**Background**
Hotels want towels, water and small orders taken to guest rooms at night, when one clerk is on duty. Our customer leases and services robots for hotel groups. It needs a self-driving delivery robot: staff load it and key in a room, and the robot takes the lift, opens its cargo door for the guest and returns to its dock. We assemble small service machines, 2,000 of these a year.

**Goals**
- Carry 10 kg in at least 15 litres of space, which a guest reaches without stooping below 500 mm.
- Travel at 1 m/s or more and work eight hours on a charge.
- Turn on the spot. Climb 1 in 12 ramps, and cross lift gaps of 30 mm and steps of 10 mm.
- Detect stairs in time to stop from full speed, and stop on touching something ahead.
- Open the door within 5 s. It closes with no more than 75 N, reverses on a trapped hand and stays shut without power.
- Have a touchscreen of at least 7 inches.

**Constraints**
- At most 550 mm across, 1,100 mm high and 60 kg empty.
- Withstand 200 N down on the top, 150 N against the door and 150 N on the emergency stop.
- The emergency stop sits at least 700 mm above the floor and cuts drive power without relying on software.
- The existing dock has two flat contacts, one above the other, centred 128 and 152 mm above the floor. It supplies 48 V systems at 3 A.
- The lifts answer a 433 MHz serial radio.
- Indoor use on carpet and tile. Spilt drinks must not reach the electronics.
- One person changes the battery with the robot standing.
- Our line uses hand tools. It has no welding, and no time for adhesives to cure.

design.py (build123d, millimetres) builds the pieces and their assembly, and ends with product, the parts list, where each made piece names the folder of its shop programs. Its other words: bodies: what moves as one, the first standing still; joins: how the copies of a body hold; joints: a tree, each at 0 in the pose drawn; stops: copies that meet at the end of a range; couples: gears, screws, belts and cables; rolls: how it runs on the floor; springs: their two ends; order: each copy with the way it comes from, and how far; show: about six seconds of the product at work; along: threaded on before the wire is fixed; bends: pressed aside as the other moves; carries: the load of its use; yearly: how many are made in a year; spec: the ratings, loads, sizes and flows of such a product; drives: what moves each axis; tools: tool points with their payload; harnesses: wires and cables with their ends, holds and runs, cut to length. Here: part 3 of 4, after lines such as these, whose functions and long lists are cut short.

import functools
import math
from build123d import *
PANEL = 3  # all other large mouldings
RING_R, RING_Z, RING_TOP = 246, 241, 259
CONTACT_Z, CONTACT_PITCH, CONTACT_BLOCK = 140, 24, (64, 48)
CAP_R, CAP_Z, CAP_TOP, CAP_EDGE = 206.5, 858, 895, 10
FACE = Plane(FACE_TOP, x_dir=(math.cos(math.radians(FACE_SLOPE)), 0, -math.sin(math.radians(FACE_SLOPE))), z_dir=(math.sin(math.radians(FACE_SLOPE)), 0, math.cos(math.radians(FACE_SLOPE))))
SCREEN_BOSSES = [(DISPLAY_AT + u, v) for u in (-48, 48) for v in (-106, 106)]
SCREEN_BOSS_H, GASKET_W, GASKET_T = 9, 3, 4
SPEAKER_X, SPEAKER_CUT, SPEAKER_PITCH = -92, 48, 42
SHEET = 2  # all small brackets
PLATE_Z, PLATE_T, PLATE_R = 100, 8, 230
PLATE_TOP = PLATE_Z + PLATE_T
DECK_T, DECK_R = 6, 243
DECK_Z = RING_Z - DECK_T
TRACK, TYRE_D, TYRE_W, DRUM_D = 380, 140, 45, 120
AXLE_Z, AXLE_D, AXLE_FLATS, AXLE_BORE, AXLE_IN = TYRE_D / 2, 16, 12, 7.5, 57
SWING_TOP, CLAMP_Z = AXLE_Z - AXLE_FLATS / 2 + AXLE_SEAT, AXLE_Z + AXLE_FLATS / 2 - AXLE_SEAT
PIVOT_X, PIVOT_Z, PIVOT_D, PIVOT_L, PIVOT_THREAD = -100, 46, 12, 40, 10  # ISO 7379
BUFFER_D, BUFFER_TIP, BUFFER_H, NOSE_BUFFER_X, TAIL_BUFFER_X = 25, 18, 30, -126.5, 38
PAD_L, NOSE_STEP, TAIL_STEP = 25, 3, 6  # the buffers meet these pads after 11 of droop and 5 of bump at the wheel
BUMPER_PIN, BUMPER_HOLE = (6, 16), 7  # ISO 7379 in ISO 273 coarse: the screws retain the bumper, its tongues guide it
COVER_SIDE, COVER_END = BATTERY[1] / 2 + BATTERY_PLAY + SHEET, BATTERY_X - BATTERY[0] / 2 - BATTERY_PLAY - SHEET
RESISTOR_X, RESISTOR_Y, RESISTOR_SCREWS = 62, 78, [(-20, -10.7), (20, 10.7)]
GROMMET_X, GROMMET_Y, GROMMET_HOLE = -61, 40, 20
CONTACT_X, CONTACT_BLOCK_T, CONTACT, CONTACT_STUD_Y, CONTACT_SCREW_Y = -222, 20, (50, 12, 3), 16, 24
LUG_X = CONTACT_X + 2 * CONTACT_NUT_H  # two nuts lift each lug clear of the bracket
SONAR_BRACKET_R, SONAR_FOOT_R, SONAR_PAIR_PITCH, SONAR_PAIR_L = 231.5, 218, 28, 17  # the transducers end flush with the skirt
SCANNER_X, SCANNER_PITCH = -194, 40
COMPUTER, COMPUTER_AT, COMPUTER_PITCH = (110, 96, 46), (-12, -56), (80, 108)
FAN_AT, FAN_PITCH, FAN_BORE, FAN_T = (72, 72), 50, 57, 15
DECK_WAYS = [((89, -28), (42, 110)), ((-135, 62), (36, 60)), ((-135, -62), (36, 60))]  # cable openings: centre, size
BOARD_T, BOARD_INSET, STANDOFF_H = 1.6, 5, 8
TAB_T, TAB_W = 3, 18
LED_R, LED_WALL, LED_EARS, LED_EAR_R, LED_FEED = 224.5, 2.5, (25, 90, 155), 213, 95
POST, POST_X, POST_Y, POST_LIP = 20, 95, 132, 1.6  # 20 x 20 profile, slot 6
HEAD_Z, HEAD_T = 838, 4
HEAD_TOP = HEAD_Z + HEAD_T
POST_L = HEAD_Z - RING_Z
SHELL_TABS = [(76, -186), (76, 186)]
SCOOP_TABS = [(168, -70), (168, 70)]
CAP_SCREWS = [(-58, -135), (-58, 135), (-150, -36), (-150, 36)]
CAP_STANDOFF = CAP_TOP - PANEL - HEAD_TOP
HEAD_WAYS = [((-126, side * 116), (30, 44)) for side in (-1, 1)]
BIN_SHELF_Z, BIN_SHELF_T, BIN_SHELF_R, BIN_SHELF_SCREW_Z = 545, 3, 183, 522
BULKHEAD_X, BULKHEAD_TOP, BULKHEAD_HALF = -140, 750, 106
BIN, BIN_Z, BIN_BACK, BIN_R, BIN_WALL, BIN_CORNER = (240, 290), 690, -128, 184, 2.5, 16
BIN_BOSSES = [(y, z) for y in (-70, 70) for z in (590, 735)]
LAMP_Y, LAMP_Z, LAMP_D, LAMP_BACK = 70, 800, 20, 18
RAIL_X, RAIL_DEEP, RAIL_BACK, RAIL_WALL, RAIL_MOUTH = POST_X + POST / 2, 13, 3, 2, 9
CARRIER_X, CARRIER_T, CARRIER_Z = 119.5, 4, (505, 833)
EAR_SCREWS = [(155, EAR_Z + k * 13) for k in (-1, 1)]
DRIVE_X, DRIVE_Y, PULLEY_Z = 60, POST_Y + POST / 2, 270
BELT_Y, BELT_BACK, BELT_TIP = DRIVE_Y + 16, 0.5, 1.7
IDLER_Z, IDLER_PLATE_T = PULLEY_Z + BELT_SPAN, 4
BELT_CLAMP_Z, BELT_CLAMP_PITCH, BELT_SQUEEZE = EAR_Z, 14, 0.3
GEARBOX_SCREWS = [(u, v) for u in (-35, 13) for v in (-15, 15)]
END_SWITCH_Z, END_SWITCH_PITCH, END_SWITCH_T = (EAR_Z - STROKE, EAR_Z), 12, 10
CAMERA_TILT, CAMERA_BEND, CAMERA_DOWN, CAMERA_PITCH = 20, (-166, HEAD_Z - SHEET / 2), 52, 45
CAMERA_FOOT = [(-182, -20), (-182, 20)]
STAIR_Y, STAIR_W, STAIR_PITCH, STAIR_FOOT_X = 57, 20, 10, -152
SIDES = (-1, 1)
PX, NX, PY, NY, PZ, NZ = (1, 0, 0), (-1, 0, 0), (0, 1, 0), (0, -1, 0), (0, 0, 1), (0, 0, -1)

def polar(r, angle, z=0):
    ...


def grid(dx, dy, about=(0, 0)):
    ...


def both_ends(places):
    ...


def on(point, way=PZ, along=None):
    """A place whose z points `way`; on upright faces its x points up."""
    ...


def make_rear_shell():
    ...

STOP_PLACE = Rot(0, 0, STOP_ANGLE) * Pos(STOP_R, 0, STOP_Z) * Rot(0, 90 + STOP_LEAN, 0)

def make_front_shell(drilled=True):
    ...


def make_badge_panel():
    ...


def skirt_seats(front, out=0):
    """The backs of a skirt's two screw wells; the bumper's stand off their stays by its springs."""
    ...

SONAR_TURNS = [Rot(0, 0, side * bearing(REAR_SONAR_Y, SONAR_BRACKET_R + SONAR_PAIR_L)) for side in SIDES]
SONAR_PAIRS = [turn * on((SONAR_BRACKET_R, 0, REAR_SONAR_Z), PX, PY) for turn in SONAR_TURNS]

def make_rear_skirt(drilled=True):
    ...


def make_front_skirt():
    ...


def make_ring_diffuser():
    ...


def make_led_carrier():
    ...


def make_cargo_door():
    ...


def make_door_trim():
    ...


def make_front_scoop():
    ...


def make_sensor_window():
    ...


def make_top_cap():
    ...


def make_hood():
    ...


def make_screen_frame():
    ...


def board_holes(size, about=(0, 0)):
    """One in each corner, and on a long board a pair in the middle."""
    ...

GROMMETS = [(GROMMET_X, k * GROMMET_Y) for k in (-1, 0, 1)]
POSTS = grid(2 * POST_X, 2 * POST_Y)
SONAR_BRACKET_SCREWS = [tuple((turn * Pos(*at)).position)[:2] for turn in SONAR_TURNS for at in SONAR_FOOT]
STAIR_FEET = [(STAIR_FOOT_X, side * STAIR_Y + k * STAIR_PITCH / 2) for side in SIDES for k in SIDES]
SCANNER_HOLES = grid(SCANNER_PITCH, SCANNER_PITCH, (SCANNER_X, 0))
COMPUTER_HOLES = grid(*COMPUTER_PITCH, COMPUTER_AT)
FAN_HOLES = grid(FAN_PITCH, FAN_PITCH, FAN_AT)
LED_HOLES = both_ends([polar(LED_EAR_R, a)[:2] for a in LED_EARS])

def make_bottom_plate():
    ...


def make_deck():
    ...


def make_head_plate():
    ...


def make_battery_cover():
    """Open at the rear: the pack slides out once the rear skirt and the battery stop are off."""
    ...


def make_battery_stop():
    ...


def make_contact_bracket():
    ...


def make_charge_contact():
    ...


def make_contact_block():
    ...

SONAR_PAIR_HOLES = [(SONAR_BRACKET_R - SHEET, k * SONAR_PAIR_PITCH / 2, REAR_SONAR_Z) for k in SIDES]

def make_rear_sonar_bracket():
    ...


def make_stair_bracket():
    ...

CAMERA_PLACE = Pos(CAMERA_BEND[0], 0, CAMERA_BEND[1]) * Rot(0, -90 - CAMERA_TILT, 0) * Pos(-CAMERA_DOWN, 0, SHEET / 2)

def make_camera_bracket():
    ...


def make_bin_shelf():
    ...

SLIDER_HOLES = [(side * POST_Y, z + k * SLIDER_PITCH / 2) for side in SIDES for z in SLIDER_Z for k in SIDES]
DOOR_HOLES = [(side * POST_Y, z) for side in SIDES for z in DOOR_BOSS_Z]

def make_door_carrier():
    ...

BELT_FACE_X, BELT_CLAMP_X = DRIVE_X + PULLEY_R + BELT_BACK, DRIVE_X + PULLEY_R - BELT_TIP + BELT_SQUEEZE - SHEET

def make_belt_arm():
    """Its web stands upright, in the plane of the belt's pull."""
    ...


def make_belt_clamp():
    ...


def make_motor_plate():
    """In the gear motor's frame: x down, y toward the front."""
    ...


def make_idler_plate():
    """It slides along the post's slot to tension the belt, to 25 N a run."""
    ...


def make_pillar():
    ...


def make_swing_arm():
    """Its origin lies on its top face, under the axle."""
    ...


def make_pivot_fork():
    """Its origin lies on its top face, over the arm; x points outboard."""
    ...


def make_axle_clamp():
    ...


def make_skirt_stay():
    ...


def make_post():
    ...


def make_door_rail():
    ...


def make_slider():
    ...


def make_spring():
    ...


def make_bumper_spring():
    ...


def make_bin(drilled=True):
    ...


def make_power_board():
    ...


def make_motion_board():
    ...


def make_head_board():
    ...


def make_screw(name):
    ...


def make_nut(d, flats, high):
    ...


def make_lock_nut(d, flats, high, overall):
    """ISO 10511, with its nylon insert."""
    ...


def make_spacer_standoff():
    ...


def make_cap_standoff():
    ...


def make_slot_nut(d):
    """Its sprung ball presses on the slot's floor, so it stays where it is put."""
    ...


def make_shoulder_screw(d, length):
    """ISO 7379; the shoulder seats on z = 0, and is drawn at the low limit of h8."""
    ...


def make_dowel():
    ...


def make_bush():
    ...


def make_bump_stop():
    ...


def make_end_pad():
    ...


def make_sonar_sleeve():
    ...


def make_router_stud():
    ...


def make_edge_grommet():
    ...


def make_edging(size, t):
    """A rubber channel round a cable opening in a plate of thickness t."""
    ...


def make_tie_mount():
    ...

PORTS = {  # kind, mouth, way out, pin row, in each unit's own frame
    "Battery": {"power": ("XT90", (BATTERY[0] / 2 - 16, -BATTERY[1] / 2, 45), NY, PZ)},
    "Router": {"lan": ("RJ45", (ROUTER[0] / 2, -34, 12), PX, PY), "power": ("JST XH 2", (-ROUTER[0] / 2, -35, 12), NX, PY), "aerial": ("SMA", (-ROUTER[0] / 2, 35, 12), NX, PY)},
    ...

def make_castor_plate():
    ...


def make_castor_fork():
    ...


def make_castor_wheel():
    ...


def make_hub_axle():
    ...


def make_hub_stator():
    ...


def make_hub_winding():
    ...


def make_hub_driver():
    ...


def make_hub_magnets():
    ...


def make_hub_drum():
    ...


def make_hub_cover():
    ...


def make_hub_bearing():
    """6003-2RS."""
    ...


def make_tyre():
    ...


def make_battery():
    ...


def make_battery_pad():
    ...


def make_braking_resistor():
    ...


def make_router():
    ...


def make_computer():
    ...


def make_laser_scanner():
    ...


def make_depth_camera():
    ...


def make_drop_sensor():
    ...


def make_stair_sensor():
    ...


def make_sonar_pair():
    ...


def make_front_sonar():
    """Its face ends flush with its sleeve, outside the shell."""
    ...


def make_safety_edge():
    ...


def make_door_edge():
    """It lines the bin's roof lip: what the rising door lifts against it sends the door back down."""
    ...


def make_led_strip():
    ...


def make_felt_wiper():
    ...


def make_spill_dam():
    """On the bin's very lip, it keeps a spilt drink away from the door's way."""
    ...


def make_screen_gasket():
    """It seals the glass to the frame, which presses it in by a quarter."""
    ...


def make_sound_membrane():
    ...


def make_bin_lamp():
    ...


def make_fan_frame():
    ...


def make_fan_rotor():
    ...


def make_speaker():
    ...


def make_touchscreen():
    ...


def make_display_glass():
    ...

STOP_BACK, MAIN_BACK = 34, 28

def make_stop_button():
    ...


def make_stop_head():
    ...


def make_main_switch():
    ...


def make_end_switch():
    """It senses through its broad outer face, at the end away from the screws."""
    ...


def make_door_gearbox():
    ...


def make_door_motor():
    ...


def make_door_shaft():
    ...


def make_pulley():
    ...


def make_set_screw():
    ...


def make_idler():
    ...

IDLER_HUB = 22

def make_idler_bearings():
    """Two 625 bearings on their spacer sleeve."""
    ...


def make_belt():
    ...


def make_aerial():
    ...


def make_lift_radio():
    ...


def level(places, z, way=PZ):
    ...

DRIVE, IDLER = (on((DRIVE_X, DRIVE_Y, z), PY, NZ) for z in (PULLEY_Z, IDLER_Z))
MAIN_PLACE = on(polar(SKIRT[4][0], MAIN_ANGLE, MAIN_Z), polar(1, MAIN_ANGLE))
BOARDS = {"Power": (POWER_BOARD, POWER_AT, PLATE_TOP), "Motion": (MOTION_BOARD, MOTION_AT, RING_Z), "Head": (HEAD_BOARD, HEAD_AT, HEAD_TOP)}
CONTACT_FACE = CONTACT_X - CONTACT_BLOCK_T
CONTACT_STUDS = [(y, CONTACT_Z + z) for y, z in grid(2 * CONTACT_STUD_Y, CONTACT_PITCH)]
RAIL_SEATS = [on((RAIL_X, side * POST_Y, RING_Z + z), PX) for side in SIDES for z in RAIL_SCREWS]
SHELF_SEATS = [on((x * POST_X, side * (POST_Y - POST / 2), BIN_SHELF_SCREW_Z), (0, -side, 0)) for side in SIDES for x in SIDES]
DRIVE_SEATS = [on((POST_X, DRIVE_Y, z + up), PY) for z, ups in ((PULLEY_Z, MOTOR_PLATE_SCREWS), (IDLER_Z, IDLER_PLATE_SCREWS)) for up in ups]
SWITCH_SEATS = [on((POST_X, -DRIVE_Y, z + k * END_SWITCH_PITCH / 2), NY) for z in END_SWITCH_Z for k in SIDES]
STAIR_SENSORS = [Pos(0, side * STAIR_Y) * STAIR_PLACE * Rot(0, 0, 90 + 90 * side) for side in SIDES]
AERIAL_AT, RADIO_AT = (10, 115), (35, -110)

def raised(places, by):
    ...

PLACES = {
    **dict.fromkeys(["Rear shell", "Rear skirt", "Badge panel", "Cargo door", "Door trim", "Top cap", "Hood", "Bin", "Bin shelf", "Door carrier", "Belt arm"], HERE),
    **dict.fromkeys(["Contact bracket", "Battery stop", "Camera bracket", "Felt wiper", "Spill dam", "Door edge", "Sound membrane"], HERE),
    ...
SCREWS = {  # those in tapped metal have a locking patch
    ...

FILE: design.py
    "Terminal screw": ("ISO10642 M3x35", [on((CONTACT_FACE - CONTACT[2], *at), NX) for at in CONTACT_STUDS[:2]]),
    "Block screw": ("ISO7380 M4x12", [on((CONTACT_X + SHEET, side * CONTACT_SCREW_Y, CONTACT_Z), PX) for side in SIDES]),
    "Sonar screw": ("ISO7380 M3x6", [turn * on(at, NX) for turn in SONAR_TURNS for at in SONAR_PAIR_HOLES]),
    "Hanger screw": ("ISO7380 M4x6", level(SONAR_BRACKET_SCREWS, DECK_Z - SHEET, NZ) + level(CAMERA_FOOT + STAIR_FEET, HEAD_Z - SHEET, NZ)),
    "Scanner screw": ("ISO4762 M3x10", level(SCANNER_HOLES, DECK_Z, NZ)),
    "Computer screw": ("ISO7380 M4x8", level(COMPUTER_HOLES, RING_Z + SHEET)),
    "Fan screw": ("ISO7380 M4x20", level(FAN_HOLES, RING_Z + FAN_T)),
    "Post screw": ("ISO4762 M5x16", level(POSTS, DECK_Z, NZ) + level(POSTS, HEAD_TOP)),
    "Rail screw": ("ISO10642 M3x8", raised(RAIL_SEATS, RAIL_BACK)),
    "Shelf screw": ("ISO7380 M5x8", raised(SHELF_SEATS, BIN_SHELF_T)),
    "Drive screw": ("ISO7380 M4x6", raised(DRIVE_SEATS[:2], SHEET)),
    "Tension screw": ("ISO4762 M4x8", raised(DRIVE_SEATS[2:], IDLER_PLATE_T)),
    "Gearbox screw": ("ISO7380 M4x6", [DRIVE * Pos(*at, SHEET) for at in GEARBOX_SCREWS]),
    "Idler screw": ("ISO4762 M5x35", raised([IDLER], SHEET + IDLER_HUB)),
    "Switch screw": ("ISO4762 M3x12", raised(SWITCH_SEATS, 7.5)),
    "Slider screw": ("ISO7380 M4x12", [on((CARRIER_X + CARRIER_T, *at), PX) for at in SLIDER_HOLES]),
    "Arm screw": ("ISO7380 M4x12", [on((CARRIER_X + CARRIER_T, *at), PX) for at in EAR_SCREWS]),
    "Door screw": ("TAPPING 3.5x12", [on((CARRIER_X, *at), NX) for at in DOOR_HOLES]),
    "Belt screw": ("ISO7380 M3x12", [on((BELT_CLAMP_X, BELT_Y + k * BELT_CLAMP_PITCH / 2, BELT_CLAMP_Z), NX) for k in SIDES]),
    "Bin screw": ("TAPPING 3.5x13", [on((BULKHEAD_X - BIN_SHELF_T, *at), NX) for at in BIN_BOSSES]),
    "Stair screw": ("ISO7380 M3x6", [at * on((0, k * STAIR_PITCH / 2, -SHEET), NZ) for at in STAIR_SENSORS for k in SIDES]),
    "Camera screw": ("ISO7380 M3x6", [CAMERA_PLACE * on((0, side * CAMERA_PITCH / 2, -SHEET), NZ) for side in SIDES]),
    "Ring screw": ("ISO7380 M3x8", level(LED_HOLES, RING_Z + LED_WALL)),
    "Skirt screw": ("ISO7380 M5x12", [on(at, PX) for at in skirt_seats(False, PANEL)]),
    "Scoop screw": ("ISO7380 M4x8", level([(-x, y) for x, y in SCOOP_TABS], HEAD_TOP + TAB_T)),
    "Shell screw": ("ISO7380 M4x8", level(both_ends(SHELL_TABS), HEAD_TOP + TAB_T)),
    "Screen screw": ("TAPPING 2.9x9.5", [FACE.location * on((*at, -PANEL - SCREEN_BOSS_H - 2), NZ) for at in SCREEN_BOSSES]),
    "Speaker screw": ("TAPPING 2.9x9.5", level(grid(SPEAKER_PITCH, SPEAKER_PITCH, (SPEAKER_X, 0)), CAP_TOP + 0.8)),
    "Cap screw": ("ISO7380 M4x10", level(CAP_SCREWS, CAP_TOP)),
}
PLACES.update({name: places for name, (_, places) in SCREWS.items()})


def placed(name, shape):
    return [at * shape for at in PLACES[name]]


def screws(name):
    return placed(name, make_screw(SCREWS[name][0]))


# ================================================================ wiring
HEADERS = {  # series, place on the board, turn, nets from pin 1 on; no JST plug carries the battery's power
    "Power": {
        "J1": ("XT90", (28, -86), 180, "GND BAT"),
        "J2": ("Mini-Fit", (-22, -90), 0, "DOCK GND"),
        "J3": ("XT60", (40, -22), 180, "GND LEFT"),
        "J4": ("XT60", (40, 22), 180, "GND RIGHT"),
        "J5": ("XH", (-16, 92), 0, "FEED_A STOP_A FEED_B STOP_B"),
        "J6": ("XH", (20, 92), 0, "+5V TRIG1 ECHO1 GND +5V TRIG2 ECHO2 GND MAIN_ON GND"),
        "J7": ("VH", (-46, 56), 90, "+12V GND CANH CANL +12V_DOOR"),
        "J8": ("VH", (-46, -68), 90, "+12V_PC GND"),
        "J9": ("XH", (-47, -82), 90, "+12V_NET GND"),
        "J10": ("PH", (24, -22), 0, "CANH CANL"),
        "J11": ("PH", (24, 22), 0, "CANH CANL"),
    },
    "Motion": {
        "J1": ("VH", (-56, 19), 90, "+12V GND CANH CANL +12V_DOOR"),
        "J2": ("XH", (57, 2), 90, "+12V_AUX FAN_LOW"),
        "J3": ("PH", (57, 23), 90, "MOTOR_A +3V3 HALL_A HALL_B GND MOTOR_B"),
        "J4": ("XH", (32, -38), 0, "+12V_AUX GND OPEN +12V_AUX GND SHUT"),
        "J5": ("XH", (20, 38), 0, "+12V_RING RING GND"),
        "J6": ("VH", (-36, 37), 0, "+12V GND CANH CANL"),
        "J7": ("PH", (-58, -8), 90, "+5V GND DROP1 +5V GND DROP2 EDGE GND"),
        "J8": ("XH", (-58, -27), 90, "+12V_SCAN GND"),
        "J9": ("PH", (-40, -38), 0, "TX RX GND"),
    },
    "Head": {
        "J1": ("VH", (-31, 30), 90, "+12V GND CANH CANL"),
        "J2": ("XH", (5, 48), 0, "+12V_SCREEN GND TX RX AUDIO GND"),
        "J3": ("PH", (-33, 2), 90, "SPEAKER GND"),
        "J4": ("PH", (-33, -26), 90, "+5V TRIG1 ECHO1 GND +5V TRIG2 ECHO2 GND"),
        "J5": ("XH", (-15, -48), 0, "+12V_LAMP LAMP_LOW"),
        "J6": ("PH", (12, -48), 0, "+5V GND RADIO_TX RADIO_RX"),
        "J7": ("PH", (33, -26), 90, "+5V GND STAIR1 +5V GND STAIR2"),
        "J8": ("PH", (33, 0), 90, "PINCH GND"),
    },
}
COLOURS = {"GND": "black", "CANH": "yellow", "CANL": "orange", **dict.fromkeys(["BAT", "DOCK", "LEFT", "RIGHT", "MOTOR_A"], "red")}
SIGNAL_COLOURS = ["white", "green", "blue", "grey"]
TIE_LIFT = 8.5
TIES = {  # what the mount sticks on, where, its face, the bundle's way
    **{f"{hand} hub": ("Bottom plate-1", (-18, side * GROMMET_Y, PLATE_Z), NZ, NX) for hand, side in (("left", -1), ("right", 1))},
    **{name: ("Battery cover-1", (COVER_END, y, 148), NX, PZ) for name, (_, y) in zip(("left", "floor", "right"), GROMMETS)},
    **{f"under{k}": ("Bottom plate-1", (x, 0, PLATE_Z), NZ, (-math.copysign(1, x - GROMMET_X), 0, 0)) for k, x in enumerate((-165, -100, 160, 70, -20), 1)},
    **{f"pack{k}": ("Battery cover-1", (x, -COVER_SIDE, 150), NY, NX) for k, x in enumerate((100, 0), 1)},
    **{f"rear{k}": ("Battery cover-1", (x, COVER_SIDE, 165), PY, NX) for k, x in enumerate((150, 60, 0), 1)},
    "sonars": ("Deck-1", (209, 0, DECK_Z), NZ, PY),
    **{f"riser{k}": ("Deck-1", (x, y, DECK_Z), NZ, way) for k, (x, y, way) in enumerate(((-146, 19, PY), (-146, -19, NY), (-103, 42, NX), (-103, 66, NX), (-150, 105, NY)), 1)},
    "shoulder": ("Post-2", (-POST_X, DRIVE_Y, 700), PY, PZ),
    "lip": ("Head plate-1", (110, 0, HEAD_TOP), PZ, NX),
    "ring": ("Deck-1", (-40, 150, RING_Z), PZ, PY),
    "deck1": ("Deck-1", (55, -92, RING_Z), PZ, PY),
    "deck2": ("Deck-1", (55, -14, RING_Z), PZ, PY),
    **{f"usb{k}": ("Post-1", (-RAIL_X, -POST_Y, z), NX, PZ) for k, z in enumerate((340, 470, 600, 730), 1)},
    **{f"trunk{k}": ("Post-2", (-RAIL_X, POST_Y, z), NX, PZ) for k, z in enumerate((350, 490, 630, 770), 1)},
    **{f"door{k}": ("Post-3", (POST_X - POST / 2, -POST_Y, z), NX, NZ) for k, z in enumerate((580, 470, 360), 1)},
    "drive": ("Post-4", (POST_X, POST_Y - POST / 2, 350), NY, NZ),
    "head1": ("Head plate-1", (-85, 105, HEAD_TOP), PZ, PX),
    "head2": ("Head plate-1", (-85, -105, HEAD_TOP), PZ, NX),
    "bin": ("Bin-1", (BIN_BACK, -85, 795), NX, (0, 0.6, -0.8)),
    "link": ("Computer-1", (30, COMPUTER_AT[1] + COMPUTER[1] / 2, 274), PY, NX),
    "bulkhead": ("Bin shelf-1", (BULKHEAD_X - BIN_SHELF_T, 0, 705), NX, NZ),
}
PLACES["Tie mount"] = [on(*mount) for _, *mount in TIES.values()]
BOARD_ENDS = {board[0] + ref[1:]: (board, ref) for board, table in HEADERS.items() for ref in table}  # P1 is J1 of the power board


def port(name, socket, k=1):
    kind, at, out, row = PORTS[name][socket]
    mouth = Plane(PLACES[name][k - 1] * on(at, out, row))
    return {"on": f"{name}-{k}", "by": kind, "at": tuple(mouth.origin), "out": tuple(mouth.z_dir), "row": tuple(mouth.x_dir), "keyed": "by label"}


def lead(copy, at, out, by="lead", **more):
    return {"on": copy, "by": by, "at": at, "out": out, **more}


def tabs(copy, place, depth, spots):
    back = Plane(place).offset(5 - depth)
    return lead(copy, tuple(back.origin), tuple(-back.z_dir), "spade 2.8", pins={str(k): tuple(back.from_local_coords(at)) for k, at in enumerate(spots, 1)})


def wires(plug, end, size, amps, pins=None, signal_size=None, first=1):
    """One wire from each pin of a board's plug, or from `pins`, to the pins of another end in turn."""
    board, ref = BOARD_ENDS[plug]
    nets = HEADERS[board][ref][3].split()
    table = []
    for k, pin in enumerate(pins or range(1, len(nets) + 1), first):
        net = nets[pin - 1]
        colour = "red" if net.startswith("+") else COLOURS.get(net, SIGNAL_COLOURS[pin % 4])
        supply = colour in ("red", "black") or net.endswith(("_LOW", "MOTOR_B"))
        table.append([net, f"{plug}.{pin}", f"{end}.{k}", f"{size if supply else signal_size or size} {colour}", amps if supply else 0.03])
    return table


def harness(name, after, ends, runs, wire_list=(), cables=()):
    stops = [stop for run in runs for stop in (run["via"] if isinstance(run, dict) else run) if isinstance(stop, str)]
    plugs = {stop: {"board": f"{BOARD_ENDS[stop][0]} board-1", "ref": BOARD_ENDS[stop][1], "keyed": "by housing colour"} for stop in stops if stop in BOARD_ENDS}
    holds = {tie: {"tie": f"Tie mount-{k}", "at": tuple(Vector(at) + Vector(face) * TIE_LIFT), "along": along} for k, (tie, (_, at, face, along)) in enumerate(TIES.items(), 1) if tie in stops}
    return {"name": name, "after": after, "ends": {**plugs, **ends}, "holds": holds, "runs": runs, "wires": list(wire_list), "cables": list(cables)}


def covered(cover, *via):
    return {"via": list(via), "cover": cover}


def ready_made(name, after, kind, d, a, b, *via):
    return harness(name, after, {"a": a, "b": b}, [["a", *via, "b"]], cables=[{"kind": kind, "d": d, "from": "a", "to": "b"}])


def wheel_harness(hand, k, side, plug, bus):
    ends = {
        "hub": lead(f"Hub axle-{k}", (0, side * (TRACK / 2 - AXLE_IN), AXLE_Z), (0, -side, 0)),
        "brake": lead(f"Braking resistor-{k}", (RESISTOR_X - 25, side * RESISTOR_Y, PLATE_Z - 8), NX),
    }
    runs = [
        ["hub", 135, (6, side * 100, 68), (18, side * 62, 76), (6, side * 42, 88), f"{hand} hub"],
        ["brake", 85, (20, side * 70, 93), (8, side * 46, 94), f"{hand} hub"],
        [f"{hand} hub", 100, (-48, side * GROMMET_Y, 88), (GROMMET_X, side * GROMMET_Y, PLATE_TOP), hand],
        [hand, 85, (-72, side * 32, 176), plug],
        covered("twisted", hand, 125, (-80, side * 40, 184), (-104, side * 26, 155), bus),
    ]
    braking = [["RB+", "hub.5", "brake.1", "AWG20 silicone brown", 1], ["RB-", "hub.6", "brake.2", "AWG20 silicone blue", 1]]
    return harness(f"{hand.title()} wheel", BASE_DONE, ends, runs, wires(plug, "hub", "AWG14 silicone", 5.5) + wires(bus, "hub", "AWG24 silicone", 0.03, first=3) + braking)


# Supply rails
#   48 V battery, 30 A fuse in the pack: 11 A, 33 A at the wheels' peak, through contactor K1, then a 15 A fuse and a soft-start transistor for each wheel
#   48 V battery, 1.5 A through a 3 A fuse and a soft-start transistor, which the main switch works, to the three converters, which stay off below 30 V
#   48 V dock, 3 A through a 5 A fuse and a blocking diode: the contacts are dead off the dock, and a flat or switched-off robot charges
#   12 V, 2.1 A from the first converter: computer 1.7 A, router 0.35 A
#   12 V, 2.4 A from the second: screen 0.7 A, light ring 0.6 A, scanner 0.3 A, fan, lamp, amplifier, regulators and K1's coil
#   12 V, 0.94 A from the third: door motor. Each 12 V outlet lies behind a fuse that suits its thinnest wire
#   5 V and 3.3 V from the regulators of each board: sonars, drop and stair sensors, lift radio, door encoder, controllers
# Drivers, inputs and their cables
#   hub motors and their encoders: the drivers inside the hubs, on CAN, each with its braking resistor (Left wheel, Right wheel)
#   stop button (Trunk): either contact shuts the door's converter down at once; the wheels brake, and without the controller's help
#     one contact drops K1 after 1.1 s, the other the wheels' transistors after 1.3 s
#   door motor and its encoder: the motion board's bridge (Door motor); its end switches, which trip 10 mm early while the encoder counts the rest (End switches)
#   drop sensors and the bumper's safety edge (Floor sensors), fan (Fan), light ring (Light ring): motion board
#   rear sonars and main switch (Rear): power board
#   front sonars, stair sensors and bin lamp (Bulkhead), the door's safety edge (Door edge), screen, speaker, lift radio: head board
#   scanner and router: computer, by Ethernet; depth camera: computer, by USB; the boards share one CAN bus (Link, Trunk)
BASE_DONE, DECK_DONE, DOOR_DONE, HEAD_DONE = "Board screw-1", "Deck screw-1", "Drive screw-1", "Lift radio-1"
HARNESSES = [
    harness(
        "Battery", BASE_DONE, {"pack": port("Battery", "power")}, [["pack", 105, (162, -134, 153), (130, -114, 151), "pack1", 102, "pack2", 140, (-40, -122, 144), (-76, -146, 130), "P1"]],
        wires("P1", "pack", "AWG10 silicone", 12.5),
    ),
    harness(
        "Dock", BASE_DONE, {pole: lead(f"Terminal nut-{k + 2}", (LUG_X, *CONTACT_STUDS[k - 1]), NY, "ring M3", row=PX) for k, pole in ((1, "minus"), (2, "plus"))},
        [["minus", 145, (-215, -66, 130), (-190, -86, 156), (-162, -90, 164), "P2"], ["plus", 140, (-215, -66, 154), (-190, -86, 166), (-162, -90, 168), "P2"]],
        wires("P2", "plus", "AWG18", 3, [1]) + wires("P2", "minus", "AWG18", 3, [2]),
    ),
    wheel_harness("left", 1, -1, "P3", "P10"),
    wheel_harness("right", 2, 1, "P4", "P11"),
    harness("Router supply", BASE_DONE, {"router": port("Router", "power")}, [covered("twisted", "P9", 200, (-168, -76, 176), (-110, -48, 200), "router")], wires("P9", "router", "AWG22", 0.35)),
    harness("Link", DECK_DONE, {}, [covered("sleeve", "P7", 135, (-166, 30, 175), (-150, 0, 210), "riser1", 170, (-144, 52, 240), (-132, 72, 292), (-108, 79, 302), "M1")], wires("P7", "M1", "AWG18", 3.2, signal_size="AWG22")),
    harness("Computer supply", DECK_DONE, {"pc": port("Computer", "power")}, [covered("twisted", "P8", 140, (-164, -36, 175), (-150, -2, 212), "riser2", 115, (-136, -54, 244), "pc")], wires("P8", "pc", "AWG20", 1.7)),
    harness(
        "Rear", DECK_DONE, {"main": tabs("Main switch-1", MAIN_PLACE, MAIN_BACK, [(-3, 0), (3, 0)]), **{f"sonar{k}": port("Sonar pair", "io", k) for k in (1, 2)}},
        [
            covered("sleeve", "sonar1", 50, "sonars", 175, (207, 60, 220), (200, 102, 190), "rear1"), covered("sleeve", "sonar2", 115, (212, 102, 200), (192, 108, 172), "rear1"),
            ["main", 165, (120, 124, 150), (100, 130, 125), (92, 112, 158), "rear2"],
            covered("sleeve", "rear1", 92, "rear2", 62, "rear3", 140, (-80, 98, 168), "P6"),
        ],
        wires("P6", "sonar1", "AWG26", 0.02, [1, 2, 3, 4]) + wires("P6", "sonar2", "AWG26", 0.02, [5, 6, 7, 8]) + wires("P6", "main", "AWG22", 0.01, [9, 10]),
    ),
    harness(
        "Floor sensors", DECK_DONE, {"drop1": port("Drop sensor", "io", 1), "drop2": port("Drop sensor", "io", 2), "edge": port("Safety edge", "io")},
        [
            ["drop1", 40, "under1"], ["edge", 65, (-195, 22, 94), "under1"],
            covered("sleeve", "under1", 66, "under2", 95, (GROMMET_X - 4, 0, PLATE_Z), "floor"),
            covered("sleeve", "drop2", 45, "under3", 91, "under4", 91, "under5", 95, (GROMMET_X + 4, 0, PLATE_Z), "floor"),
            covered("braid", "floor", 130, (-62, 10, 205), (-76, 34, 224), "riser3", 110, (-128, 46, 245), (-120, 50, 280), "M7"),
        ],
        wires("M7", "drop1", "AWG26", 0.03, [1, 2, 3]) + wires("M7", "drop2", "AWG26", 0.03, [4, 5, 6]) + wires("M7", "edge", "AWG26", 0.03, [7, 8]),
    ),
    ready_made("Router link", DECK_DONE, "slim Cat6", 3.8, port("Computer", "lan"), port("Router", "lan"), 150, (92, -34, 240), (74, -34, 205)),
    ready_made("Scanner link", DECK_DONE, "slim Cat6", 3.8, port("Computer", "scanner"), port("Laser scanner", "lan"), 75),
    harness("Scanner supply", DECK_DONE, {"scanner": port("Laser scanner", "power")}, [covered("twisted", "M8", 90, (-116, 24, 278), "scanner")], wires("M8", "scanner", "AWG24", 0.3)),
    harness("Serial", DECK_DONE, {"pc": port("Computer", "serial")}, [covered("twisted", "M9", 80, (-86, 8, 280), (-88, -16, 270), "pc")], wires("M9", "pc", "AWG26", 0.03)),
    harness("Fan", DECK_DONE, {"fan": lead("Fan frame-1", (FAN_AT[0] - 30, FAN_AT[1] - 10, RING_Z + 10), NX)}, [["M2", 55, (26, 62, 274), "fan"]], wires("M2", "fan", "AWG26", 0.13)),
    harness("Door motor", DOOR_DONE, {"motor": port("Door motor", "io")}, [covered("sleeve", "motor", 100, (78, 116, 402), "drive", 150, (70, 102, 300), (26, 86, 290), "M3")], wires("M3", "motor", "AWG24", 1, signal_size="AWG26")),
    harness(
        "End switches", DOOR_DONE, {end: lead(f"End switch-{k}", (POST_X - 7, -DRIVE_Y - 5, END_SWITCH_Z[k - 1]), NX) for k, end in ((1, "open"), (2, "shut"))},
        [covered("sleeve", "shut", 70, (70, -143, 618), "door1", 110, "door2", 110, "door3", 140, (66, -126, 275), "deck1"), covered("sleeve", "open", 125, (58, -142, 295), (55, -124, 256), "deck1"), covered("sleeve", "deck1", 78, "deck2", 110, (44, 14, 260), (8, 21, 280), "M4")],
        wires("M4", "open", "AWG26", 0.02, [1, 2, 3]) + wires("M4", "shut", "AWG26", 0.02, [4, 5, 6]),
    ),
    harness(
        "Trunk", HEAD_DONE,
        {"router": port("Router", "aerial"), "aerial": lead("Aerial-1", (AERIAL_AT[0] - 20, AERIAL_AT[1], HEAD_TOP + 5), NX), "stop": tabs("Stop button-1", STOP_PLACE, STOP_BACK, grid(6, 7))},
        [
            ["M6", 105, "trunk1"], ["router", 70, (-72, 50, 210), "riser4", 165, (-128, 76, 245), "trunk1"],
            covered("sleeve", "P5", 120, (-150, 122, 205), "riser5", 165, (-143, 82, 245), "trunk1"),
            covered("sleeve", "trunk3", 85, (-110, 148, 665), "shoulder", 165, (-80, 146, 735), (-44, 132, 760), (-50, 132, 790), "stop"),
            covered("braid", "trunk1", 140, "trunk2", 140, "trunk3", 140, "trunk4", 135, (-130, 118, 832), (-114, 107, 856), "head1"),
            ["head1", 125, (-52, 88, 864), (-34, 48, 884), "H1"], ["head1", 80, "aerial"],
        ],
        wires("M6", "H1", "AWG20", 1, signal_size="AWG22") + wires("P5", "stop", "AWG22", 0.01), [{"kind": "coax", "d": 2.8, "from": "router", "to": "aerial"}],
    ),
    ready_made("Camera", HEAD_DONE, "USB cable", 4, port("Computer", "camera"), port("Depth camera", "usb"), 112, (-118, -100, 280), "usb1", 130, "usb2", 130, "usb3", 130, "usb4", 120, (-126, -128, 765), (-150, -102, 782)),

    harness(
        "Bulkhead", HEAD_DONE,
        {"lamp": lead("Bin lamp-1", (BIN_BACK + BIN_WALL - LAMP_BACK, LAMP_Y, LAMP_Z), NX), **{f"{end}{k}": port(name, "io", k) for end, name in (("sonar", "Front sonar"), ("stair", "Stair sensor")) for k in (1, 2)}},
        [
            ["H4", 130, (-38, -50, 878), (-54, -96, 856), "head2"], ["H5", 120, (-22, -66, 876), (-50, -102, 854), "head2"], ["H7", 175, (24, -58, 880), (-20, -84, 874), (-52, -106, 854), "head2"],
            covered("braid", "head2", 105, (-128, -105, 846), "bin", 140, (-152, -30, 756), "bulkhead"),
            ["bulkhead", 150, (-156, 40, 748), (-162, 68, 784), "lamp"], *[["bulkhead", 150, (-153, side * 14, 650), (-156, side * 40, 626), f"sonar{k}"] for k, side in enumerate(SIDES, 1)],
            *[["bulkhead", 150, (-162, side * 40, 738), (-166, side * 84, 768), f"stair{k}"] for k, side in enumerate(SIDES, 1)],
        ],
        wires("H4", "sonar1", "AWG26", 0.02, [1, 2, 3, 4]) + wires("H4", "sonar2", "AWG26", 0.02, [5, 6, 7, 8]) + wires("H5", "lamp", "AWG26", 0.04)
        + wires("H7", "stair1", "AWG26", 0.03, [1, 2, 3]) + wires("H7", "stair2", "AWG26", 0.03, [4, 5, 6]),
    ),
    harness("Door edge", HEAD_DONE, {"edge": port("Door edge", "io")}, [covered("twisted", "edge", 80, (154, 0, 860), "lip", 105, (70, 0, 862), (44, 0, 878), "H8")], wires("H8", "edge", "AWG26", 0.01)),
    harness("Lift radio", HEAD_DONE, {"radio": lead("Lift radio-1", (RADIO_AT[0] - 22, RADIO_AT[1], HEAD_TOP + 6), NX)}, [["H6", 100, (6, -66, 876), (-6, -102, 854), "radio"]], wires("H6", "radio", "AWG26", 0.1)),
    harness("Screen", HEAD_DONE, {"screen": port("Touchscreen", "io")}, [covered("sleeve", "H2", 160, (26, 34, 884), (14, 4, 900), (-18, 24, 914), "screen")], wires("H2", "screen", "AWG24", 0.7, signal_size="AWG26")),
    harness("Speaker", HEAD_DONE, {"speaker": lead("Speaker-1", (SPEAKER_X + 20, 0, CAP_TOP - 25), PX)}, [covered("twisted", "H3", 130, (-44, 16, 878), (-60, 44, 866), (-56, 12, 868), "speaker")], wires("H3", "speaker", "AWG26", 0.3)),
    harness("Light ring", "LED strip-1", {"strip": lead("LED strip-1", polar(LED_R + 1, LED_FEED + 2, RING_TOP - 2), PZ)}, [["M5", 80, (-28, 114, 276), "ring", 90, (-30, 208, 270), "strip"]], wires("M5", "strip", "AWG24", 0.6)),
]


if __name__ == "__main__":
    assembly = Compound(children=[
        *placed("Rear shell", make_rear_shell()),  # Rear shell
        *placed("Front shell", make_front_shell()),  # Front shell
        *placed("Rear skirt", make_rear_skirt()),  # Rear skirt
        *placed("Front skirt", make_front_skirt()),  # Front skirt
        *placed("Hood", make_hood()),  # Hood
        *placed("LED carrier", make_led_carrier()),  # LED carrier
        *placed("Top cap", make_top_cap()),  # Top cap
        *placed("Screen frame", make_screen_frame()),  # Screen frame
        *placed("Front scoop", make_front_scoop()),  # Front scoop
        *placed("Cargo door", make_cargo_door()),  # Cargo door
        *placed("Sensor window", make_sensor_window()),  # Sensor window
        *placed("Ring diffuser", make_ring_diffuser()),  # Ring diffuser
        *placed("Badge panel", make_badge_panel()),  # Badge panel
        *placed("Door trim", make_door_trim()),  # Door trim
        *placed("Bin", make_bin()),  # Bin
        *placed("Bottom plate", make_bottom_plate()),  # Bottom plate
        *placed("Axle clamp", make_axle_clamp()),  # Axle clamp
        *placed("Door carrier", make_door_carrier()),  # Door carrier
        *placed("Idler plate", make_idler_plate()),  # Idler plate
        *placed("Battery cover", make_battery_cover()),  # Battery cover
        *placed("Battery stop", make_battery_stop()),  # Battery stop
        *placed("Contact bracket", make_contact_bracket()),  # Contact bracket
        *placed("Rear sonar bracket", make_rear_sonar_bracket()),  # Rear sonar bracket
        *placed("Stair bracket", make_stair_bracket()),  # Stair bracket
        *placed("Camera bracket", make_camera_bracket()),  # Camera bracket
        *placed("Belt arm", make_belt_arm()),  # Belt arm
        *placed("Belt clamp", make_belt_clamp()),  # Belt clamp
        *placed("Motor plate", make_motor_plate()),  # Motor plate
        *placed("Deck", make_deck()),  # Deck
        *placed("Head plate", make_head_plate()),  # Head plate
        *placed("Bin shelf", make_bin_shelf()),  # Bin shelf
        *placed("Pillar", make_pillar()),  # Pillar
        *placed("Swing arm", make_swing_arm()),  # Swing arm
        *placed("Pivot fork", make_pivot_fork()),  # Pivot fork
        *placed("Post", make_post()),  # Post
        *placed("Door rail", make_door_rail()),  # Door rail
        *placed("Skirt stay", make_skirt_stay()),  # Skirt stay
        *placed("Spring", make_spring()),  # Spring
        *placed("Slider", make_slider()),  # Slider
        *placed("Contact block", make_contact_block()),  # Contact block
        *placed("Charge contact", make_charge_contact()),  # Charge contact
        *placed("Bumper spring", make_bumper_spring()),  # Bumper spring
        *placed("Power board", make_power_board()),  # Power board
        *placed("Motion board", make_motion_board()),  # Motion board
        *placed("Head board", make_head_board()),  # Head board
        *placed("Hub axle", make_hub_axle()),  # Hub axle
        *placed("Hub stator", make_hub_stator()),  # Hub stator
        *placed("Hub winding", make_hub_winding()),  # Hub winding
        *placed("Hub driver", make_hub_driver()),  # Hub driver
        *placed("Hub drum", make_hub_drum()),  # Hub drum
        *placed("Hub magnets", make_hub_magnets()),  # Hub magnets
        *placed("Hub cover", make_hub_cover()),  # Hub cover
        *placed("Hub bearing", make_hub_bearing()),  # Hub bearing
        *placed("Tyre", make_tyre()),  # Tyre
        *placed("Castor plate", make_castor_plate()),  # Castor plate
        *placed("Castor fork", make_castor_fork()),  # Castor fork
        *placed("Castor wheel", make_castor_wheel()),  # Castor wheel
        *placed("Pivot bush", make_bush()),  # Pivot bush
        *placed("Pivot screw", make_shoulder_screw(PIVOT_D, PIVOT_L)),  # Pivot screw
        *placed("Bumper screw", make_shoulder_screw(*BUMPER_PIN)),  # Bumper screw
        *placed("Fork dowel", make_dowel()),  # Fork dowel
        *placed("Post dowel", make_dowel()),  # Post dowel
        *placed("Bump stop", make_bump_stop()),  # Bump stop
        *placed("Battery", make_battery()),  # Battery
        *placed("Battery pad", make_battery_pad()),  # Battery pad
        *placed("Router", make_router()),  # Router
        *placed("Computer", make_computer()),  # Computer
        *placed("Braking resistor", make_braking_resistor()),  # Braking resistor
        *placed("Laser scanner", make_laser_scanner()),  # Laser scanner
        *placed("Depth camera", make_depth_camera()),  # Depth camera
        *placed("Drop sensor", make_drop_sensor()),  # Drop sensor
        *placed("Stair sensor", make_stair_sensor()),  # Stair sensor
        *placed("Sonar pair", make_sonar_pair()),  # Sonar pair
        *placed("Front sonar", make_front_sonar()),  # Front sonar
        *placed("Sonar sleeve", make_sonar_sleeve()),  # Sonar sleeve
        *placed("Safety edge", make_safety_edge()),  # Safety edge
        *placed("Door edge", make_door_edge()),  # Door edge
        *placed("LED strip", make_led_strip()),  # LED strip
        *placed("Bin lamp", make_bin_lamp()),  # Bin lamp
        *placed("Felt wiper", make_felt_wiper()),  # Felt wiper
        *placed("Spill dam", make_spill_dam()),  # Spill dam
        *placed("Screen gasket", make_screen_gasket()),  # Screen gasket
        *placed("Sound membrane", make_sound_membrane()),  # Sound membrane
        *placed("Edge grommet", make_edge_grommet()),  # Edge grommet
        *placed("Rear edging", make_edging(DECK_WAYS[0][1], DECK_T)),  # Rear edging
        *placed("Front edging", make_edging(DECK_WAYS[1][1], DECK_T)),  # Front edging
        *placed("Head edging", make_edging(HEAD_WAYS[0][1], HEAD_T)),  # Head edging
        *placed("Fan frame", make_fan_frame()),  # Fan frame
        *placed("Fan rotor", make_fan_rotor()),  # Fan rotor
        *placed("Speaker", make_speaker()),  # Speaker
        *placed("Touchscreen", make_touchscreen()),  # Touchscreen
        *placed("Display glass", make_display_glass()),  # Display glass
        *placed("Stop button", make_stop_button()),  # Stop button
        *placed("Stop head", make_stop_head()),  # Stop head
        *placed("Main switch", make_main_switch()),  # Main switch
        *placed("Button nut", make_nut(16, 19, 3)),  # Button nut
        *placed("End switch", make_end_switch()),  # End switch
        *placed("Door gearbox", make_door_gearbox()),  # Door gearbox
        *placed("Door motor", make_door_motor()),  # Door motor
        *placed("Door shaft", make_door_shaft()),  # Door shaft
        *placed("Pulley", make_pulley()),  # Pulley
        *placed("Pulley set screw", make_set_screw()),  # Pulley set screw
        *placed("Idler", make_idler()),  # Idler
        *placed("Idler bearings", make_idler_bearings()),  # Idler bearings
        *placed("Belt", make_belt()),  # Belt
        *placed("Aerial", make_aerial()),  # Aerial
        *placed("Lift radio", make_lift_radio()),  # Lift radio
        *placed("Board standoff", make_spacer_standoff()),  # Board standoff
        *placed("Cap standoff", make_cap_standoff()),  # Cap standoff
        *placed("Rail nut", make_slot_nut(3)),  # Rail nut
        *placed("Drive nut", make_slot_nut(4)),  # Drive nut
        *placed("Shelf nut", make_slot_nut(5)),  # Shelf nut
        *placed("Tie mount", make_tie_mount()),  # Tie mount
        *placed("Contact nut", make_lock_nut(3, 5.5, 2.4, 4)),  # Contact nut
        *placed("Lug nut", make_lock_nut(3, 5.5, 2.4, 4)),  # Lug nut
        *placed("Belt nut", make_lock_nut(3, 5.5, 2.4, 4)),  # Belt nut
        *placed("Router nut", make_lock_nut(4, 7, 3.2, 5)),  # Router nut
        *placed("Arm nut", make_lock_nut(4, 7, 3.2, 5)),  # Arm nut
        *placed("Terminal nut", make_nut(3, 5.5, 2.4)),  # Terminal nut
        *placed("Router stud", make_router_stud()),  # Router stud
        *placed("Idler nut", make_lock_nut(5, 8, 4.7, 6.2)),  # Idler nut
        *placed("End pad", make_end_pad()),  # End pad
        *screws("Castor screw"),  # Castor screw
        *screws("Base screw"),  # Base screw
        *screws("Deck screw"),  # Deck screw
        *screws("Fork screw"),  # Fork screw
        *screws("Seat screw"),  # Seat screw
        *screws("Stay screw"),  # Stay screw
        *screws("Axle screw"),  # Axle screw
        *screws("Cover screw"),  # Cover screw
        *screws("Foot screw"),  # Foot screw
        *screws("Sensor screw"),  # Sensor screw
        *screws("Board screw"),  # Board screw
        *screws("Contact screw"),  # Contact screw
        *screws("Terminal screw"),  # Terminal screw
        *screws("Block screw"),  # Block screw
        *screws("Sonar screw"),  # Sonar screw
        *screws("Hanger screw"),  # Hanger screw
        *screws("Scanner screw"),  # Scanner screw
        *screws("Computer screw"),  # Computer screw
        *screws("Fan screw"),  # Fan screw
        *screws("Post screw"),  # Post screw
        *screws("Rail screw"),  # Rail screw
        *screws("Shelf screw"),  # Shelf screw
        *screws("Drive screw"),  # Drive screw
        *screws("Tension screw"),  # Tension screw
        *screws("Gearbox screw"),  # Gearbox screw
        *screws("Idler screw"),  # Idler screw
        *screws("Switch screw"),  # Switch screw
        *screws("Slider screw"),  # Slider screw
        *screws("Arm screw"),  # Arm screw
        *screws("Door screw"),  # Door screw
        *screws("Belt screw"),  # Belt screw
        *screws("Bin screw"),  # Bin screw
        *screws("Stair screw"),  # Stair screw
        *screws("Camera screw"),  # Camera screw
        *screws("Ring screw"),  # Ring screw
        *screws("Skirt screw"),  # Skirt screw
        *screws("Scoop screw"),  # Scoop screw
        *screws("Shell screw"),  # Shell screw
        *screws("Screen screw"),  # Screen screw
        *screws("Speaker screw"),  # Speaker screw
        *screws("Cap screw"),  # Cap screw
    ])


# ================================================================ product
def copies(name, *numbers):
    return [f"{name}-{k}" for k in numbers or range(1, len(PLACES[name]) + 1)]


def each(names, k=1):
    return [f"{name}-{k}" for name in names]


def put(what, way, travel):
    return {"put": copies(what) if isinstance(what, str) else what, "from": tuple(way), "travel": travel}


def drive_in(name, *numbers):
    """A step for screws that all point one way."""
    first = PLACES[name][numbers[0] - 1 if numbers else 0]
    return put(copies(name, *numbers), Plane(first).z_dir, float(SCREWS[name][0].split("x")[1]) + 2)


def aside(name, steps, way, travel):
    return [{"group": name, "steps": steps}, put([f"@{name}"], way, travel)]


def threads(d, places, way, depth, male=False):
    pitch = {3: 0.5, 4: 0.7, 5: 0.8, 6: 1, 10: 1.5, 16: 1}[d]
    return [{"male": male, "d": d, "pitch": pitch, "from": at, "to": tuple(Vector(at) + Vector(way) * depth)} for at in places]


def unit(name, material, finish, grams, **more):
    return {"bought": name, "material": material, "finish": finish, "grams": grams, **more}


WHITE, BLACK = "#f1f1ec plastic", "#0b0c0f plastic"
MADE = {
    ("ABS", WHITE): ["Rear shell", "Front shell", "Rear skirt", "Front skirt", "Hood", "LED carrier"],
    ("PC-ABS", BLACK): ["Top cap", "Screen frame", "Front scoop"],
    ("PC", BLACK): ["Cargo door"],
    ("PC", "#3c4044 plastic"): ["Sensor window"],
    ("PC", "#cfc8ff plastic"): ["Ring diffuser"],
    ("ABS", "#25232f plastic"): ["Badge panel"],
    ("ABS", "#9b9c94 plastic"): ["Door trim", "Bin"],
    ("mild steel S235", "zinc steel"): ["Bottom plate", "Axle clamp", "Door carrier", "Idler plate"],
    ("galvanised steel DX51D", "zinc steel"): ["Battery cover", "Battery stop", "Contact bracket", "Rear sonar bracket", "Stair bracket", "Camera bracket", "Belt arm", "Belt clamp", "Motor plate"],
    ("aluminium 5052-H32", "aluminium"): ["Deck", "Head plate", "Bin shelf"],
    ("aluminium 6061-T6", "aluminium"): ["Pillar", "Swing arm", "Pivot fork", "Skirt stay"],
    ("aluminium 6063-T6", "aluminium"): ["Post", "Door rail"],
    ("spring steel", "blackened steel"): ["Spring", "Bumper spring"],
    ("acetal (POM)", "white plastic"): ["Slider", "Contact block"],
    ("brass C260", "nickel"): ["Charge contact"],
    ("FR4", "green plastic"): ["Power board", "Motion board", "Head board"],
}
HUB = "hub servo motor 48 V 5.5 A, 8.5 N m, 140 mm tyre, driver and magnetic encoder inside, IP65"
CASTOR = "apparatus swivel castor 75 x 25, rubber tread, offset 24, 100 high, plate 60 x 60, 75 kg"
WORM = "worm gear motor with Hall encoder, 12 V 60 rpm, 1 N m at 1.2 A, 58 x 40, shaft 8 mm"
PULLEY = "timing pulley T5, 20 teeth, 10 mm belt, bore 8, one set screw"
IDLER_UNIT = "flanged belt idler 28.4 for a 10 mm belt, on two 625 ball bearings"
SCREEN = "8.4 inch touch panel computer 12 V 8 W"
STOP = "emergency stop button, 16 mm one-piece body, 30 mm head, 2 NC"
FAN = "axial fan 60 x 60 x 15, 12 V 1.6 W"
BOUGHT = {
    "Hub axle": unit(HUB, "steel", "steel", 100),
    "Hub stator": unit(HUB, "electrical steel", "steel", 850),
    "Hub winding": unit(HUB, "copper", "copper", 520),
    "Hub driver": unit(HUB, "FR4", "green plastic", 40),
    "Hub drum": unit(HUB, "steel", "black paint", 800),
    "Hub magnets": unit(HUB, "neodymium", "nickel", 165),
    "Hub cover": unit(HUB, "aluminium", "aluminium", 120),
    "Hub bearing": unit(HUB, "steel", "steel", 39),
    "Tyre": unit(HUB, "rubber", "black rubber", 220),
    "Castor plate": unit(CASTOR, "zinc steel", "zinc steel", 86),
    "Castor fork": unit(CASTOR, "zinc steel", "zinc steel", 150),
    "Castor wheel": unit(CASTOR, "rubber", "grey", 92),
    "Pivot bush": unit("flanged plain bush 12 x 14 x 12, flange 20, plastic", "filled pa6 with solid lubricant", "dark grey plastic", 0.94),
    "Pivot screw": unit("shoulder screw 12 x 40, M10, ISO 7379, 12.9", "alloy steel 12.9", "blackened steel", 57.9, threads=threads(PIVOT_THREAD, [(0, 0, -3)], NZ, 13, True)),
    "Bumper screw": unit("shoulder screw 6 x 16, M5, ISO 7379, 12.9", "alloy steel 12.9", "blackened steel", 7.3, threads=threads(5, [(0, 0, -2.4)], NZ, 7.1, True)),
    **dict.fromkeys(["Fork dowel", "Post dowel"], {"bought": "ISO2338 6x12"}),
    "Bump stop": unit("rubber bump stop 25 x 30, stud M6 x 12", "rubber", "black rubber", 22, threads=threads(6, [(0, 0, 0)], PZ, 12, True)),
    "Battery": unit("lithium iron phosphate pack 48 V 12 Ah with protection board, thermistor and 30 A terminal fuse", "ABS", "#2456a6 plastic", 6000),
    "Battery pad": unit("self-adhesive foam pad 150 x 90 x 3", "foam", "black rubber", 4),
    "Router": unit("Wi-Fi and cellular router 12 V 4 W", "aluminium", "dark grey paint", 260),
    "Computer": unit("navigation computer 12 V 20 W", "aluminium", "black paint", 850),
    "Braking resistor": unit("aluminium-housed braking resistor 20 ohm 50 W, with leads", "aluminium", "brass", 35),
    "Laser scanner": unit("laser scanner 10 m, 270 degrees, 12 V 3.6 W", "PC", BLACK, 130, threads=threads(3, [(*at, 0) for at in grid(SCANNER_PITCH, SCANNER_PITCH)], PZ, 6)),
    "Depth camera": unit("depth camera 90 x 25 x 25, USB 5 V 2 W", "aluminium", "aluminium", 75, threads=threads(3, [(0, side * CAMERA_PITCH / 2, 0) for side in SIDES], PZ, 5)),
    "Drop sensor": unit("infrared drop sensor 5 V", "ABS", "black plastic", 5),
    "Stair sensor": unit("time-of-flight range sensor 4 m, 50 Hz, pulse output, 5 V", "ABS", "black plastic", 4, threads=threads(3, [(0, side * STAIR_PITCH / 2, 0) for side in SIDES], PZ, 4.6)),
    "Sonar pair": unit("ultrasonic sensor, two 10 mm transducers, 5 V", "ABS", "black plastic", 12, threads=threads(3, [(side * SONAR_PAIR_PITCH / 2, 0, 0) for side in SIDES], PZ, 5)),
    "Front sonar": unit("ultrasonic sensor, 12.5 mm barrel, 5 V", "ABS", "black plastic", 10),
    "Sonar sleeve": unit("rubber grommet for a 16 mm hole, 16 x 12, 4 mm panel, low flange", "rubber", "black rubber", 0.8),
    "Safety edge": unit("self-adhesive rubber safety edge 8 x 8, 410 long, 8k2 end resistor, with socket", "rubber", "black rubber", 30),
    "Door edge": unit("self-adhesive rubber safety edge 10 x 10, 220 long, 8k2 end resistor, with socket", "rubber", "black rubber", 25),
    "LED strip": unit("self-adhesive addressable LED strip 12 V 7 W, 10 x 1400", "silicone", "white plastic", 45),
    "Bin lamp": unit("snap-in LED lamp 20 mm, 12 V 0.5 W, with leads", "PC", "white plastic", 6),
    "Felt wiper": unit("self-adhesive felt strip 5 x 3", "felt", "black rubber", 1),
    "Spill dam": unit("self-adhesive rubber strip 8 x 8, 290 long", "rubber", "grey", 21),
    "Screen gasket": unit("self-adhesive closed-cell EPDM foam strip 3 x 4, 640 long", "foam", "black rubber", 1),
    "Sound membrane": unit("self-adhesive waterproof acoustic membrane 18 mm", "fabric", "black rubber", 0.1),
    "Edge grommet": unit("rubber grommet for a 20 mm hole, 20 x 17, 8 mm panel", "rubber", "black rubber", 1.7),
    **{name: unit(f"rubber edge channel for {t} mm plate, {length} long", "rubber", "black rubber", round(length / 70)) for name, t, length in (("Rear edging", DECK_T, 285), ("Front edging", DECK_T, 170), ("Head edging", HEAD_T, 130))},
    "Fan frame": unit(FAN, "pbt, glass-filled", "black plastic", 24),
    "Fan rotor": unit(FAN, "pbt, glass-filled", "dark grey plastic", 17),
    "Speaker": unit("loudspeaker 52 x 52 x 32, 8 ohm, 5 W, with leads", "zinc steel", "zinc steel", 106),
    "Touchscreen": unit(SCREEN, "aluminium", "dark grey paint", 520),
    "Display glass": unit(SCREEN, "glass", "#1226d8 plastic", 210),
    "Stop button": unit(STOP, "pa6", "yellow plastic", 10, threads=threads(16, [(0, 0, -0.5)], NZ, 9, True)),
    "Stop head": unit(STOP, "pa6", "red plastic", 6),
    "Main switch": unit("latching push switch 16 mm, 60 V DC 5 A", "stainless steel", "stainless steel", 14, threads=threads(16, [(0, 0, -0.5)], NZ, 9, True)),
    "Button nut": unit("panel nut M16 x 1, 19 across flats", "brass", "nickel", 3, threads=threads(16, [(0, 0, 0)], PZ, 3)),
    "End switch": unit("flat inductive proximity switch 30 x 18 x 10, sensing on the broad face, 5 mm range, NPN, 12 V, with leads", "ABS", "orange plastic", 20),
    "Door gearbox": unit(WORM, "zinc alloy", "zinc alloy", 230, threads=threads(4, [(*at, 0) for at in GEARBOX_SCREWS], NZ, 6)),
    "Door motor": unit(WORM, "nickel steel", "nickel", 170),
    "Door shaft": unit(WORM, "steel", "steel", 19),
    "Pulley": unit(PULLEY, "aluminium 6061", "aluminium", 34, threads=threads(4, [(4, 0, 3)], PX, 7.5)),
    "Pulley set screw": unit(PULLEY, "steel", "blackened steel", 0.6, threads=threads(4, [(3, 0, 3)], PX, 8, True)),
    "Idler": unit(IDLER_UNIT, "aluminium 6061", "aluminium", 22),
    "Idler bearings": unit(IDLER_UNIT, "steel", "steel", 14),
    "Belt": unit("timing belt T5, 10 wide, endless, 920 long, 184 teeth", "rubber", "black rubber", 22, flexible=True),
    "Aerial": unit("self-adhesive Wi-Fi and cellular puck aerial, with coax lead", "ABS", "black plastic", 40),
    "Lift radio": unit("self-adhesive 433 MHz serial radio 5 V, with leads", "ABS", "dark grey plastic", 30),
    "Board standoff": unit("male-female hexagon standoff M3 x 8 + 6, 5.5 across flats, brass", "brass", "brass", 1.78, threads=threads(3, [(0, 0, -0.75)], NZ, 5.25, True) + threads(3, [(0, 0, STANDOFF_H)], NZ, 6)),
    "Cap standoff": unit("male-female hexagon standoff M4 x 50 + 6, 7 across flats, brass", "brass", "brass", 18, threads=threads(4, [(0, 0, 0)], NZ, 6, True) + threads(4, [(0, 0, CAP_STANDOFF)], NZ, 8)),
    **{name: unit(f"slot nut with sprung ball for profile 20, slot 6, M{d}, steel", "mild steel", "zinc steel", 2.8, threads=threads(d, [(0, 0, 1.3)], NZ, 4.4)) for name, d in (("Rail nut", 3), ("Drive nut", 4), ("Shelf nut", 5))},
    "Tie mount": unit("self-adhesive cable tie mount 19 x 19", "pa6", "white plastic", 0.8),
    **dict.fromkeys(["Contact nut", "Lug nut", "Belt nut"], {"bought": "ISO10511 M3"}),
    **dict.fromkeys(["Router nut", "Arm nut"], {"bought": "ISO10511 M4"}),
    "Terminal nut": {"bought": "ISO4032 M3"},
    "Router stud": {"bought": "STUD M4x10"},
    "Idler nut": {"bought": "ISO7040 M5"},
    "End pad": {"bought": "FOOT 6x3"},
    **{name: {"bought": size} for name, (size, _) in SCREWS.items()},
}

HANDS = {"left": 1, "right": 2}
HUB_FIXED, HUB_TURNING = ["Hub axle", "Hub stator", "Hub winding", "Hub driver"], ["Hub drum", "Hub magnets", "Hub cover", "Tyre"]


def pair(name, k):
    return copies(name, 2 * k - 1, 2 * k)


def swing_to(buffer_x, step):
    """The arm's angle, wheel up, at which a pad meets the far edge of its buffer."""
    way = math.copysign(1, buffer_x - PIVOT_X)
    along, up, pad = buffer_x - PIVOT_X + way * BUFFER_TIP / 2, PLATE_Z - BUFFER_H - PIVOT_Z, SWING_TOP - step - PIVOT_Z
    return round(math.degrees(way * math.acos(pad / math.hypot(along, up)) - math.atan2(along, up)), 2)


DROOP, BUMP = swing_to(NOSE_BUFFER_X, NOSE_STEP), swing_to(TAIL_BUFFER_X, TAIL_STEP)


def wheel_unit(hand, k):
    return [
        *aside(f"{hand} fork", [{"put": copies("Pivot fork", k)}, put(pair("Fork dowel", k), PZ, 10)], NZ, 20),
        drive_in("Fork screw", 2 * k - 1, 2 * k),
        put(copies("Spring", k), NZ, 20),
        *aside(f"{hand} wheel unit", [
            {"put": copies("Swing arm", k)},
            put(copies("Pivot bush", 2 * k - 1), NY, 15), put(copies("Pivot bush", 2 * k), PY, 15),
            put(each(HUB_FIXED + HUB_TURNING, k) + pair("Hub bearing", k), PZ, 80),
            put(copies("Axle clamp", k), PZ, 80),
            drive_in("Axle screw", 2 * k - 1, 2 * k),
        ], NZ, 150),
        put(copies("Pivot screw", k), (0, SIDES[k - 1], 0), 110),
    ]


def board_steps(board):
    numbers = [k for k, name in enumerate((name for name, (size, *_) in BOARDS.items() for _ in board_holes(size)), 1) if name == board]
    return [put(copies("Board standoff", *numbers), PZ, 10), put(f"{board} board", PZ, 200), drive_in("Board screw", *numbers)]


def sensor_unit(bracket, sensor, screw, k, at):
    return aside(f"{sensor.lower()} {k}", [{"put": copies(bracket, k)}, put(copies(sensor, k), Plane(at).z_dir, 20), drive_in(screw, 2 * k - 1, 2 * k)], NZ, 80)


def tie_mounts(host):
    return [put(copies("Tie mount", k), face, 30) for k, (copy, _, face, _) in enumerate(TIES.values(), 1) if copy.startswith(f"{host}-")]


ORDER = [
    {"put": ["Bottom plate-1"]},
    *[put(each(["Castor plate", "Castor fork", "Castor wheel"], k), NZ, 30) for k in (1, 2, 3, 4)],
    drive_in("Castor screw"), put("Edge grommet", PZ, 15),
    put("Braking resistor", NZ, 110), put("Drop sensor", NZ, 110), drive_in("Sensor screw"), *tie_mounts("Bottom plate"),
    put("Skirt stay", NZ, 110), drive_in("Stay screw"), put("Safety edge", NX, 100),
    put("Bump stop", NZ, 15), drive_in("Seat screw"),
    *[step for hand, k in HANDS.items() for step in wheel_unit(hand, k)],
    put("Battery", PZ, 180), put("Battery pad", PZ, 60), *aside("cover", [{"put": ["Battery cover-1"]}, put("Router stud", NZ, 12)], PZ, 180), drive_in("Cover screw"), *tie_mounts("Battery cover"),
    put("Router", PZ, 60), put("Router nut", PZ, 30),
    *aside("charge head", [
        {"put": ["Contact block-1"]},
        *[step for k in (1, 2) for step in aside(f"contact {k}", [{"put": copies("Charge contact", k)}, drive_in("Terminal screw", k), put(copies("Terminal nut", 4 + k), PX, 35)], NX, 35)],
        drive_in("Contact screw"), put("Contact nut", PX, 10),
        *[put(pair("Terminal nut", k), PX, 15) for k in (1, 2)], put("Contact bracket", PX, 20), drive_in("Block screw"),
    ], PZ, 180),
    put("Battery stop", PZ, 180), drive_in("Foot screw"),
    *board_steps("Power"), put("Lug nut", PX, 10),
    put("Pillar", PZ, 180), drive_in("Base screw"),
    *aside("deck", [
        {"put": ["Deck-1"]}, put(copies("Post dowel")[:8], PZ, 10), put("Rear edging", PZ, 15), put("Front edging", PZ, 15),
        put("Laser scanner", PZ, 20), drive_in("Scanner screw"),
        put("Computer", PZ, 80), drive_in("Computer screw"), *tie_mounts("Computer"),
        put(["Fan frame-1", "Fan rotor-1"], PZ, 80), drive_in("Fan screw"),
        *board_steps("Motion"),
        *[step for k, at in enumerate(SONAR_PAIRS, 1) for step in sensor_unit("Rear sonar bracket", "Sonar pair", "Sonar screw", k, at)],
        drive_in("Hanger screw", 1, 2, 3, 4),
        put(copies("End pad", 1, 2), PZ, 80),
        put("Post", PZ, 80), drive_in("Post screw", 1, 2, 3, 4), *tie_mounts("Deck"), *tie_mounts("Post"),
    ], PZ, 60),
    drive_in("Deck screw"),
    put(copies("Rail nut") + copies("Drive nut") + copies("Shelf nut"), PZ, POST_L),
    put("Door rail", PZ, POST_L + 10), put("Rail screw", PX, 25),
    put("End switch", NY, 120), drive_in("Switch screw"),
    *aside("door drive", [{"put": each(["Door gearbox", "Door motor", "Door shaft"])}, put("Motor plate", PY, 20), drive_in("Gearbox screw"), put(each(["Pulley", "Pulley set screw"]), PY, 20)], PY, 150),
    drive_in("Drive screw"),
    *aside("door", [
        {"put": ["Door carrier-1"]},
        put("Slider", NX, 10), drive_in("Slider screw"),
        put("Belt arm", NX, 20), drive_in("Arm screw"), put("Arm nut", NX, 10),
        put("Cargo door", PX, 20), drive_in("Door screw"),
        put("Door trim", PX, 80),
    ], PZ, 350),
    *aside("idler", [{"put": ["Idler plate-1"]}, put(each(["Idler", "Idler bearings"]), PY, 10), drive_in("Idler screw"), put("Idler nut", NY, 10)], PY, 120),
    drive_in("Tension screw"),
    {"put": ["Belt-1"], "in_place": "wound"},  # the endless belt is slipped over both wheels with the idler lowered
    put("Belt clamp", PY, 100), drive_in("Belt screw"), {"put": copies("Belt nut"), "path": [(6.5, 0, 0), (0, 0, 30), (0, 80, 0)]},
    put("Bin shelf", PZ, 370), drive_in("Shelf screw", 1, 2), drive_in("Shelf screw", 3, 4),
    put("Felt wiper", PZ, 340), *tie_mounts("Bin shelf"),
    *aside("bin", [{"put": ["Bin-1"]}, put("Bin lamp", PX, 330), put("Spill dam", PX, 70), {"put": ["Door edge-1"], "path": [(0, 0, -6), (70, 0, 0)]}, *tie_mounts("Bin")], PZ, 340),
    drive_in("Bin screw"),
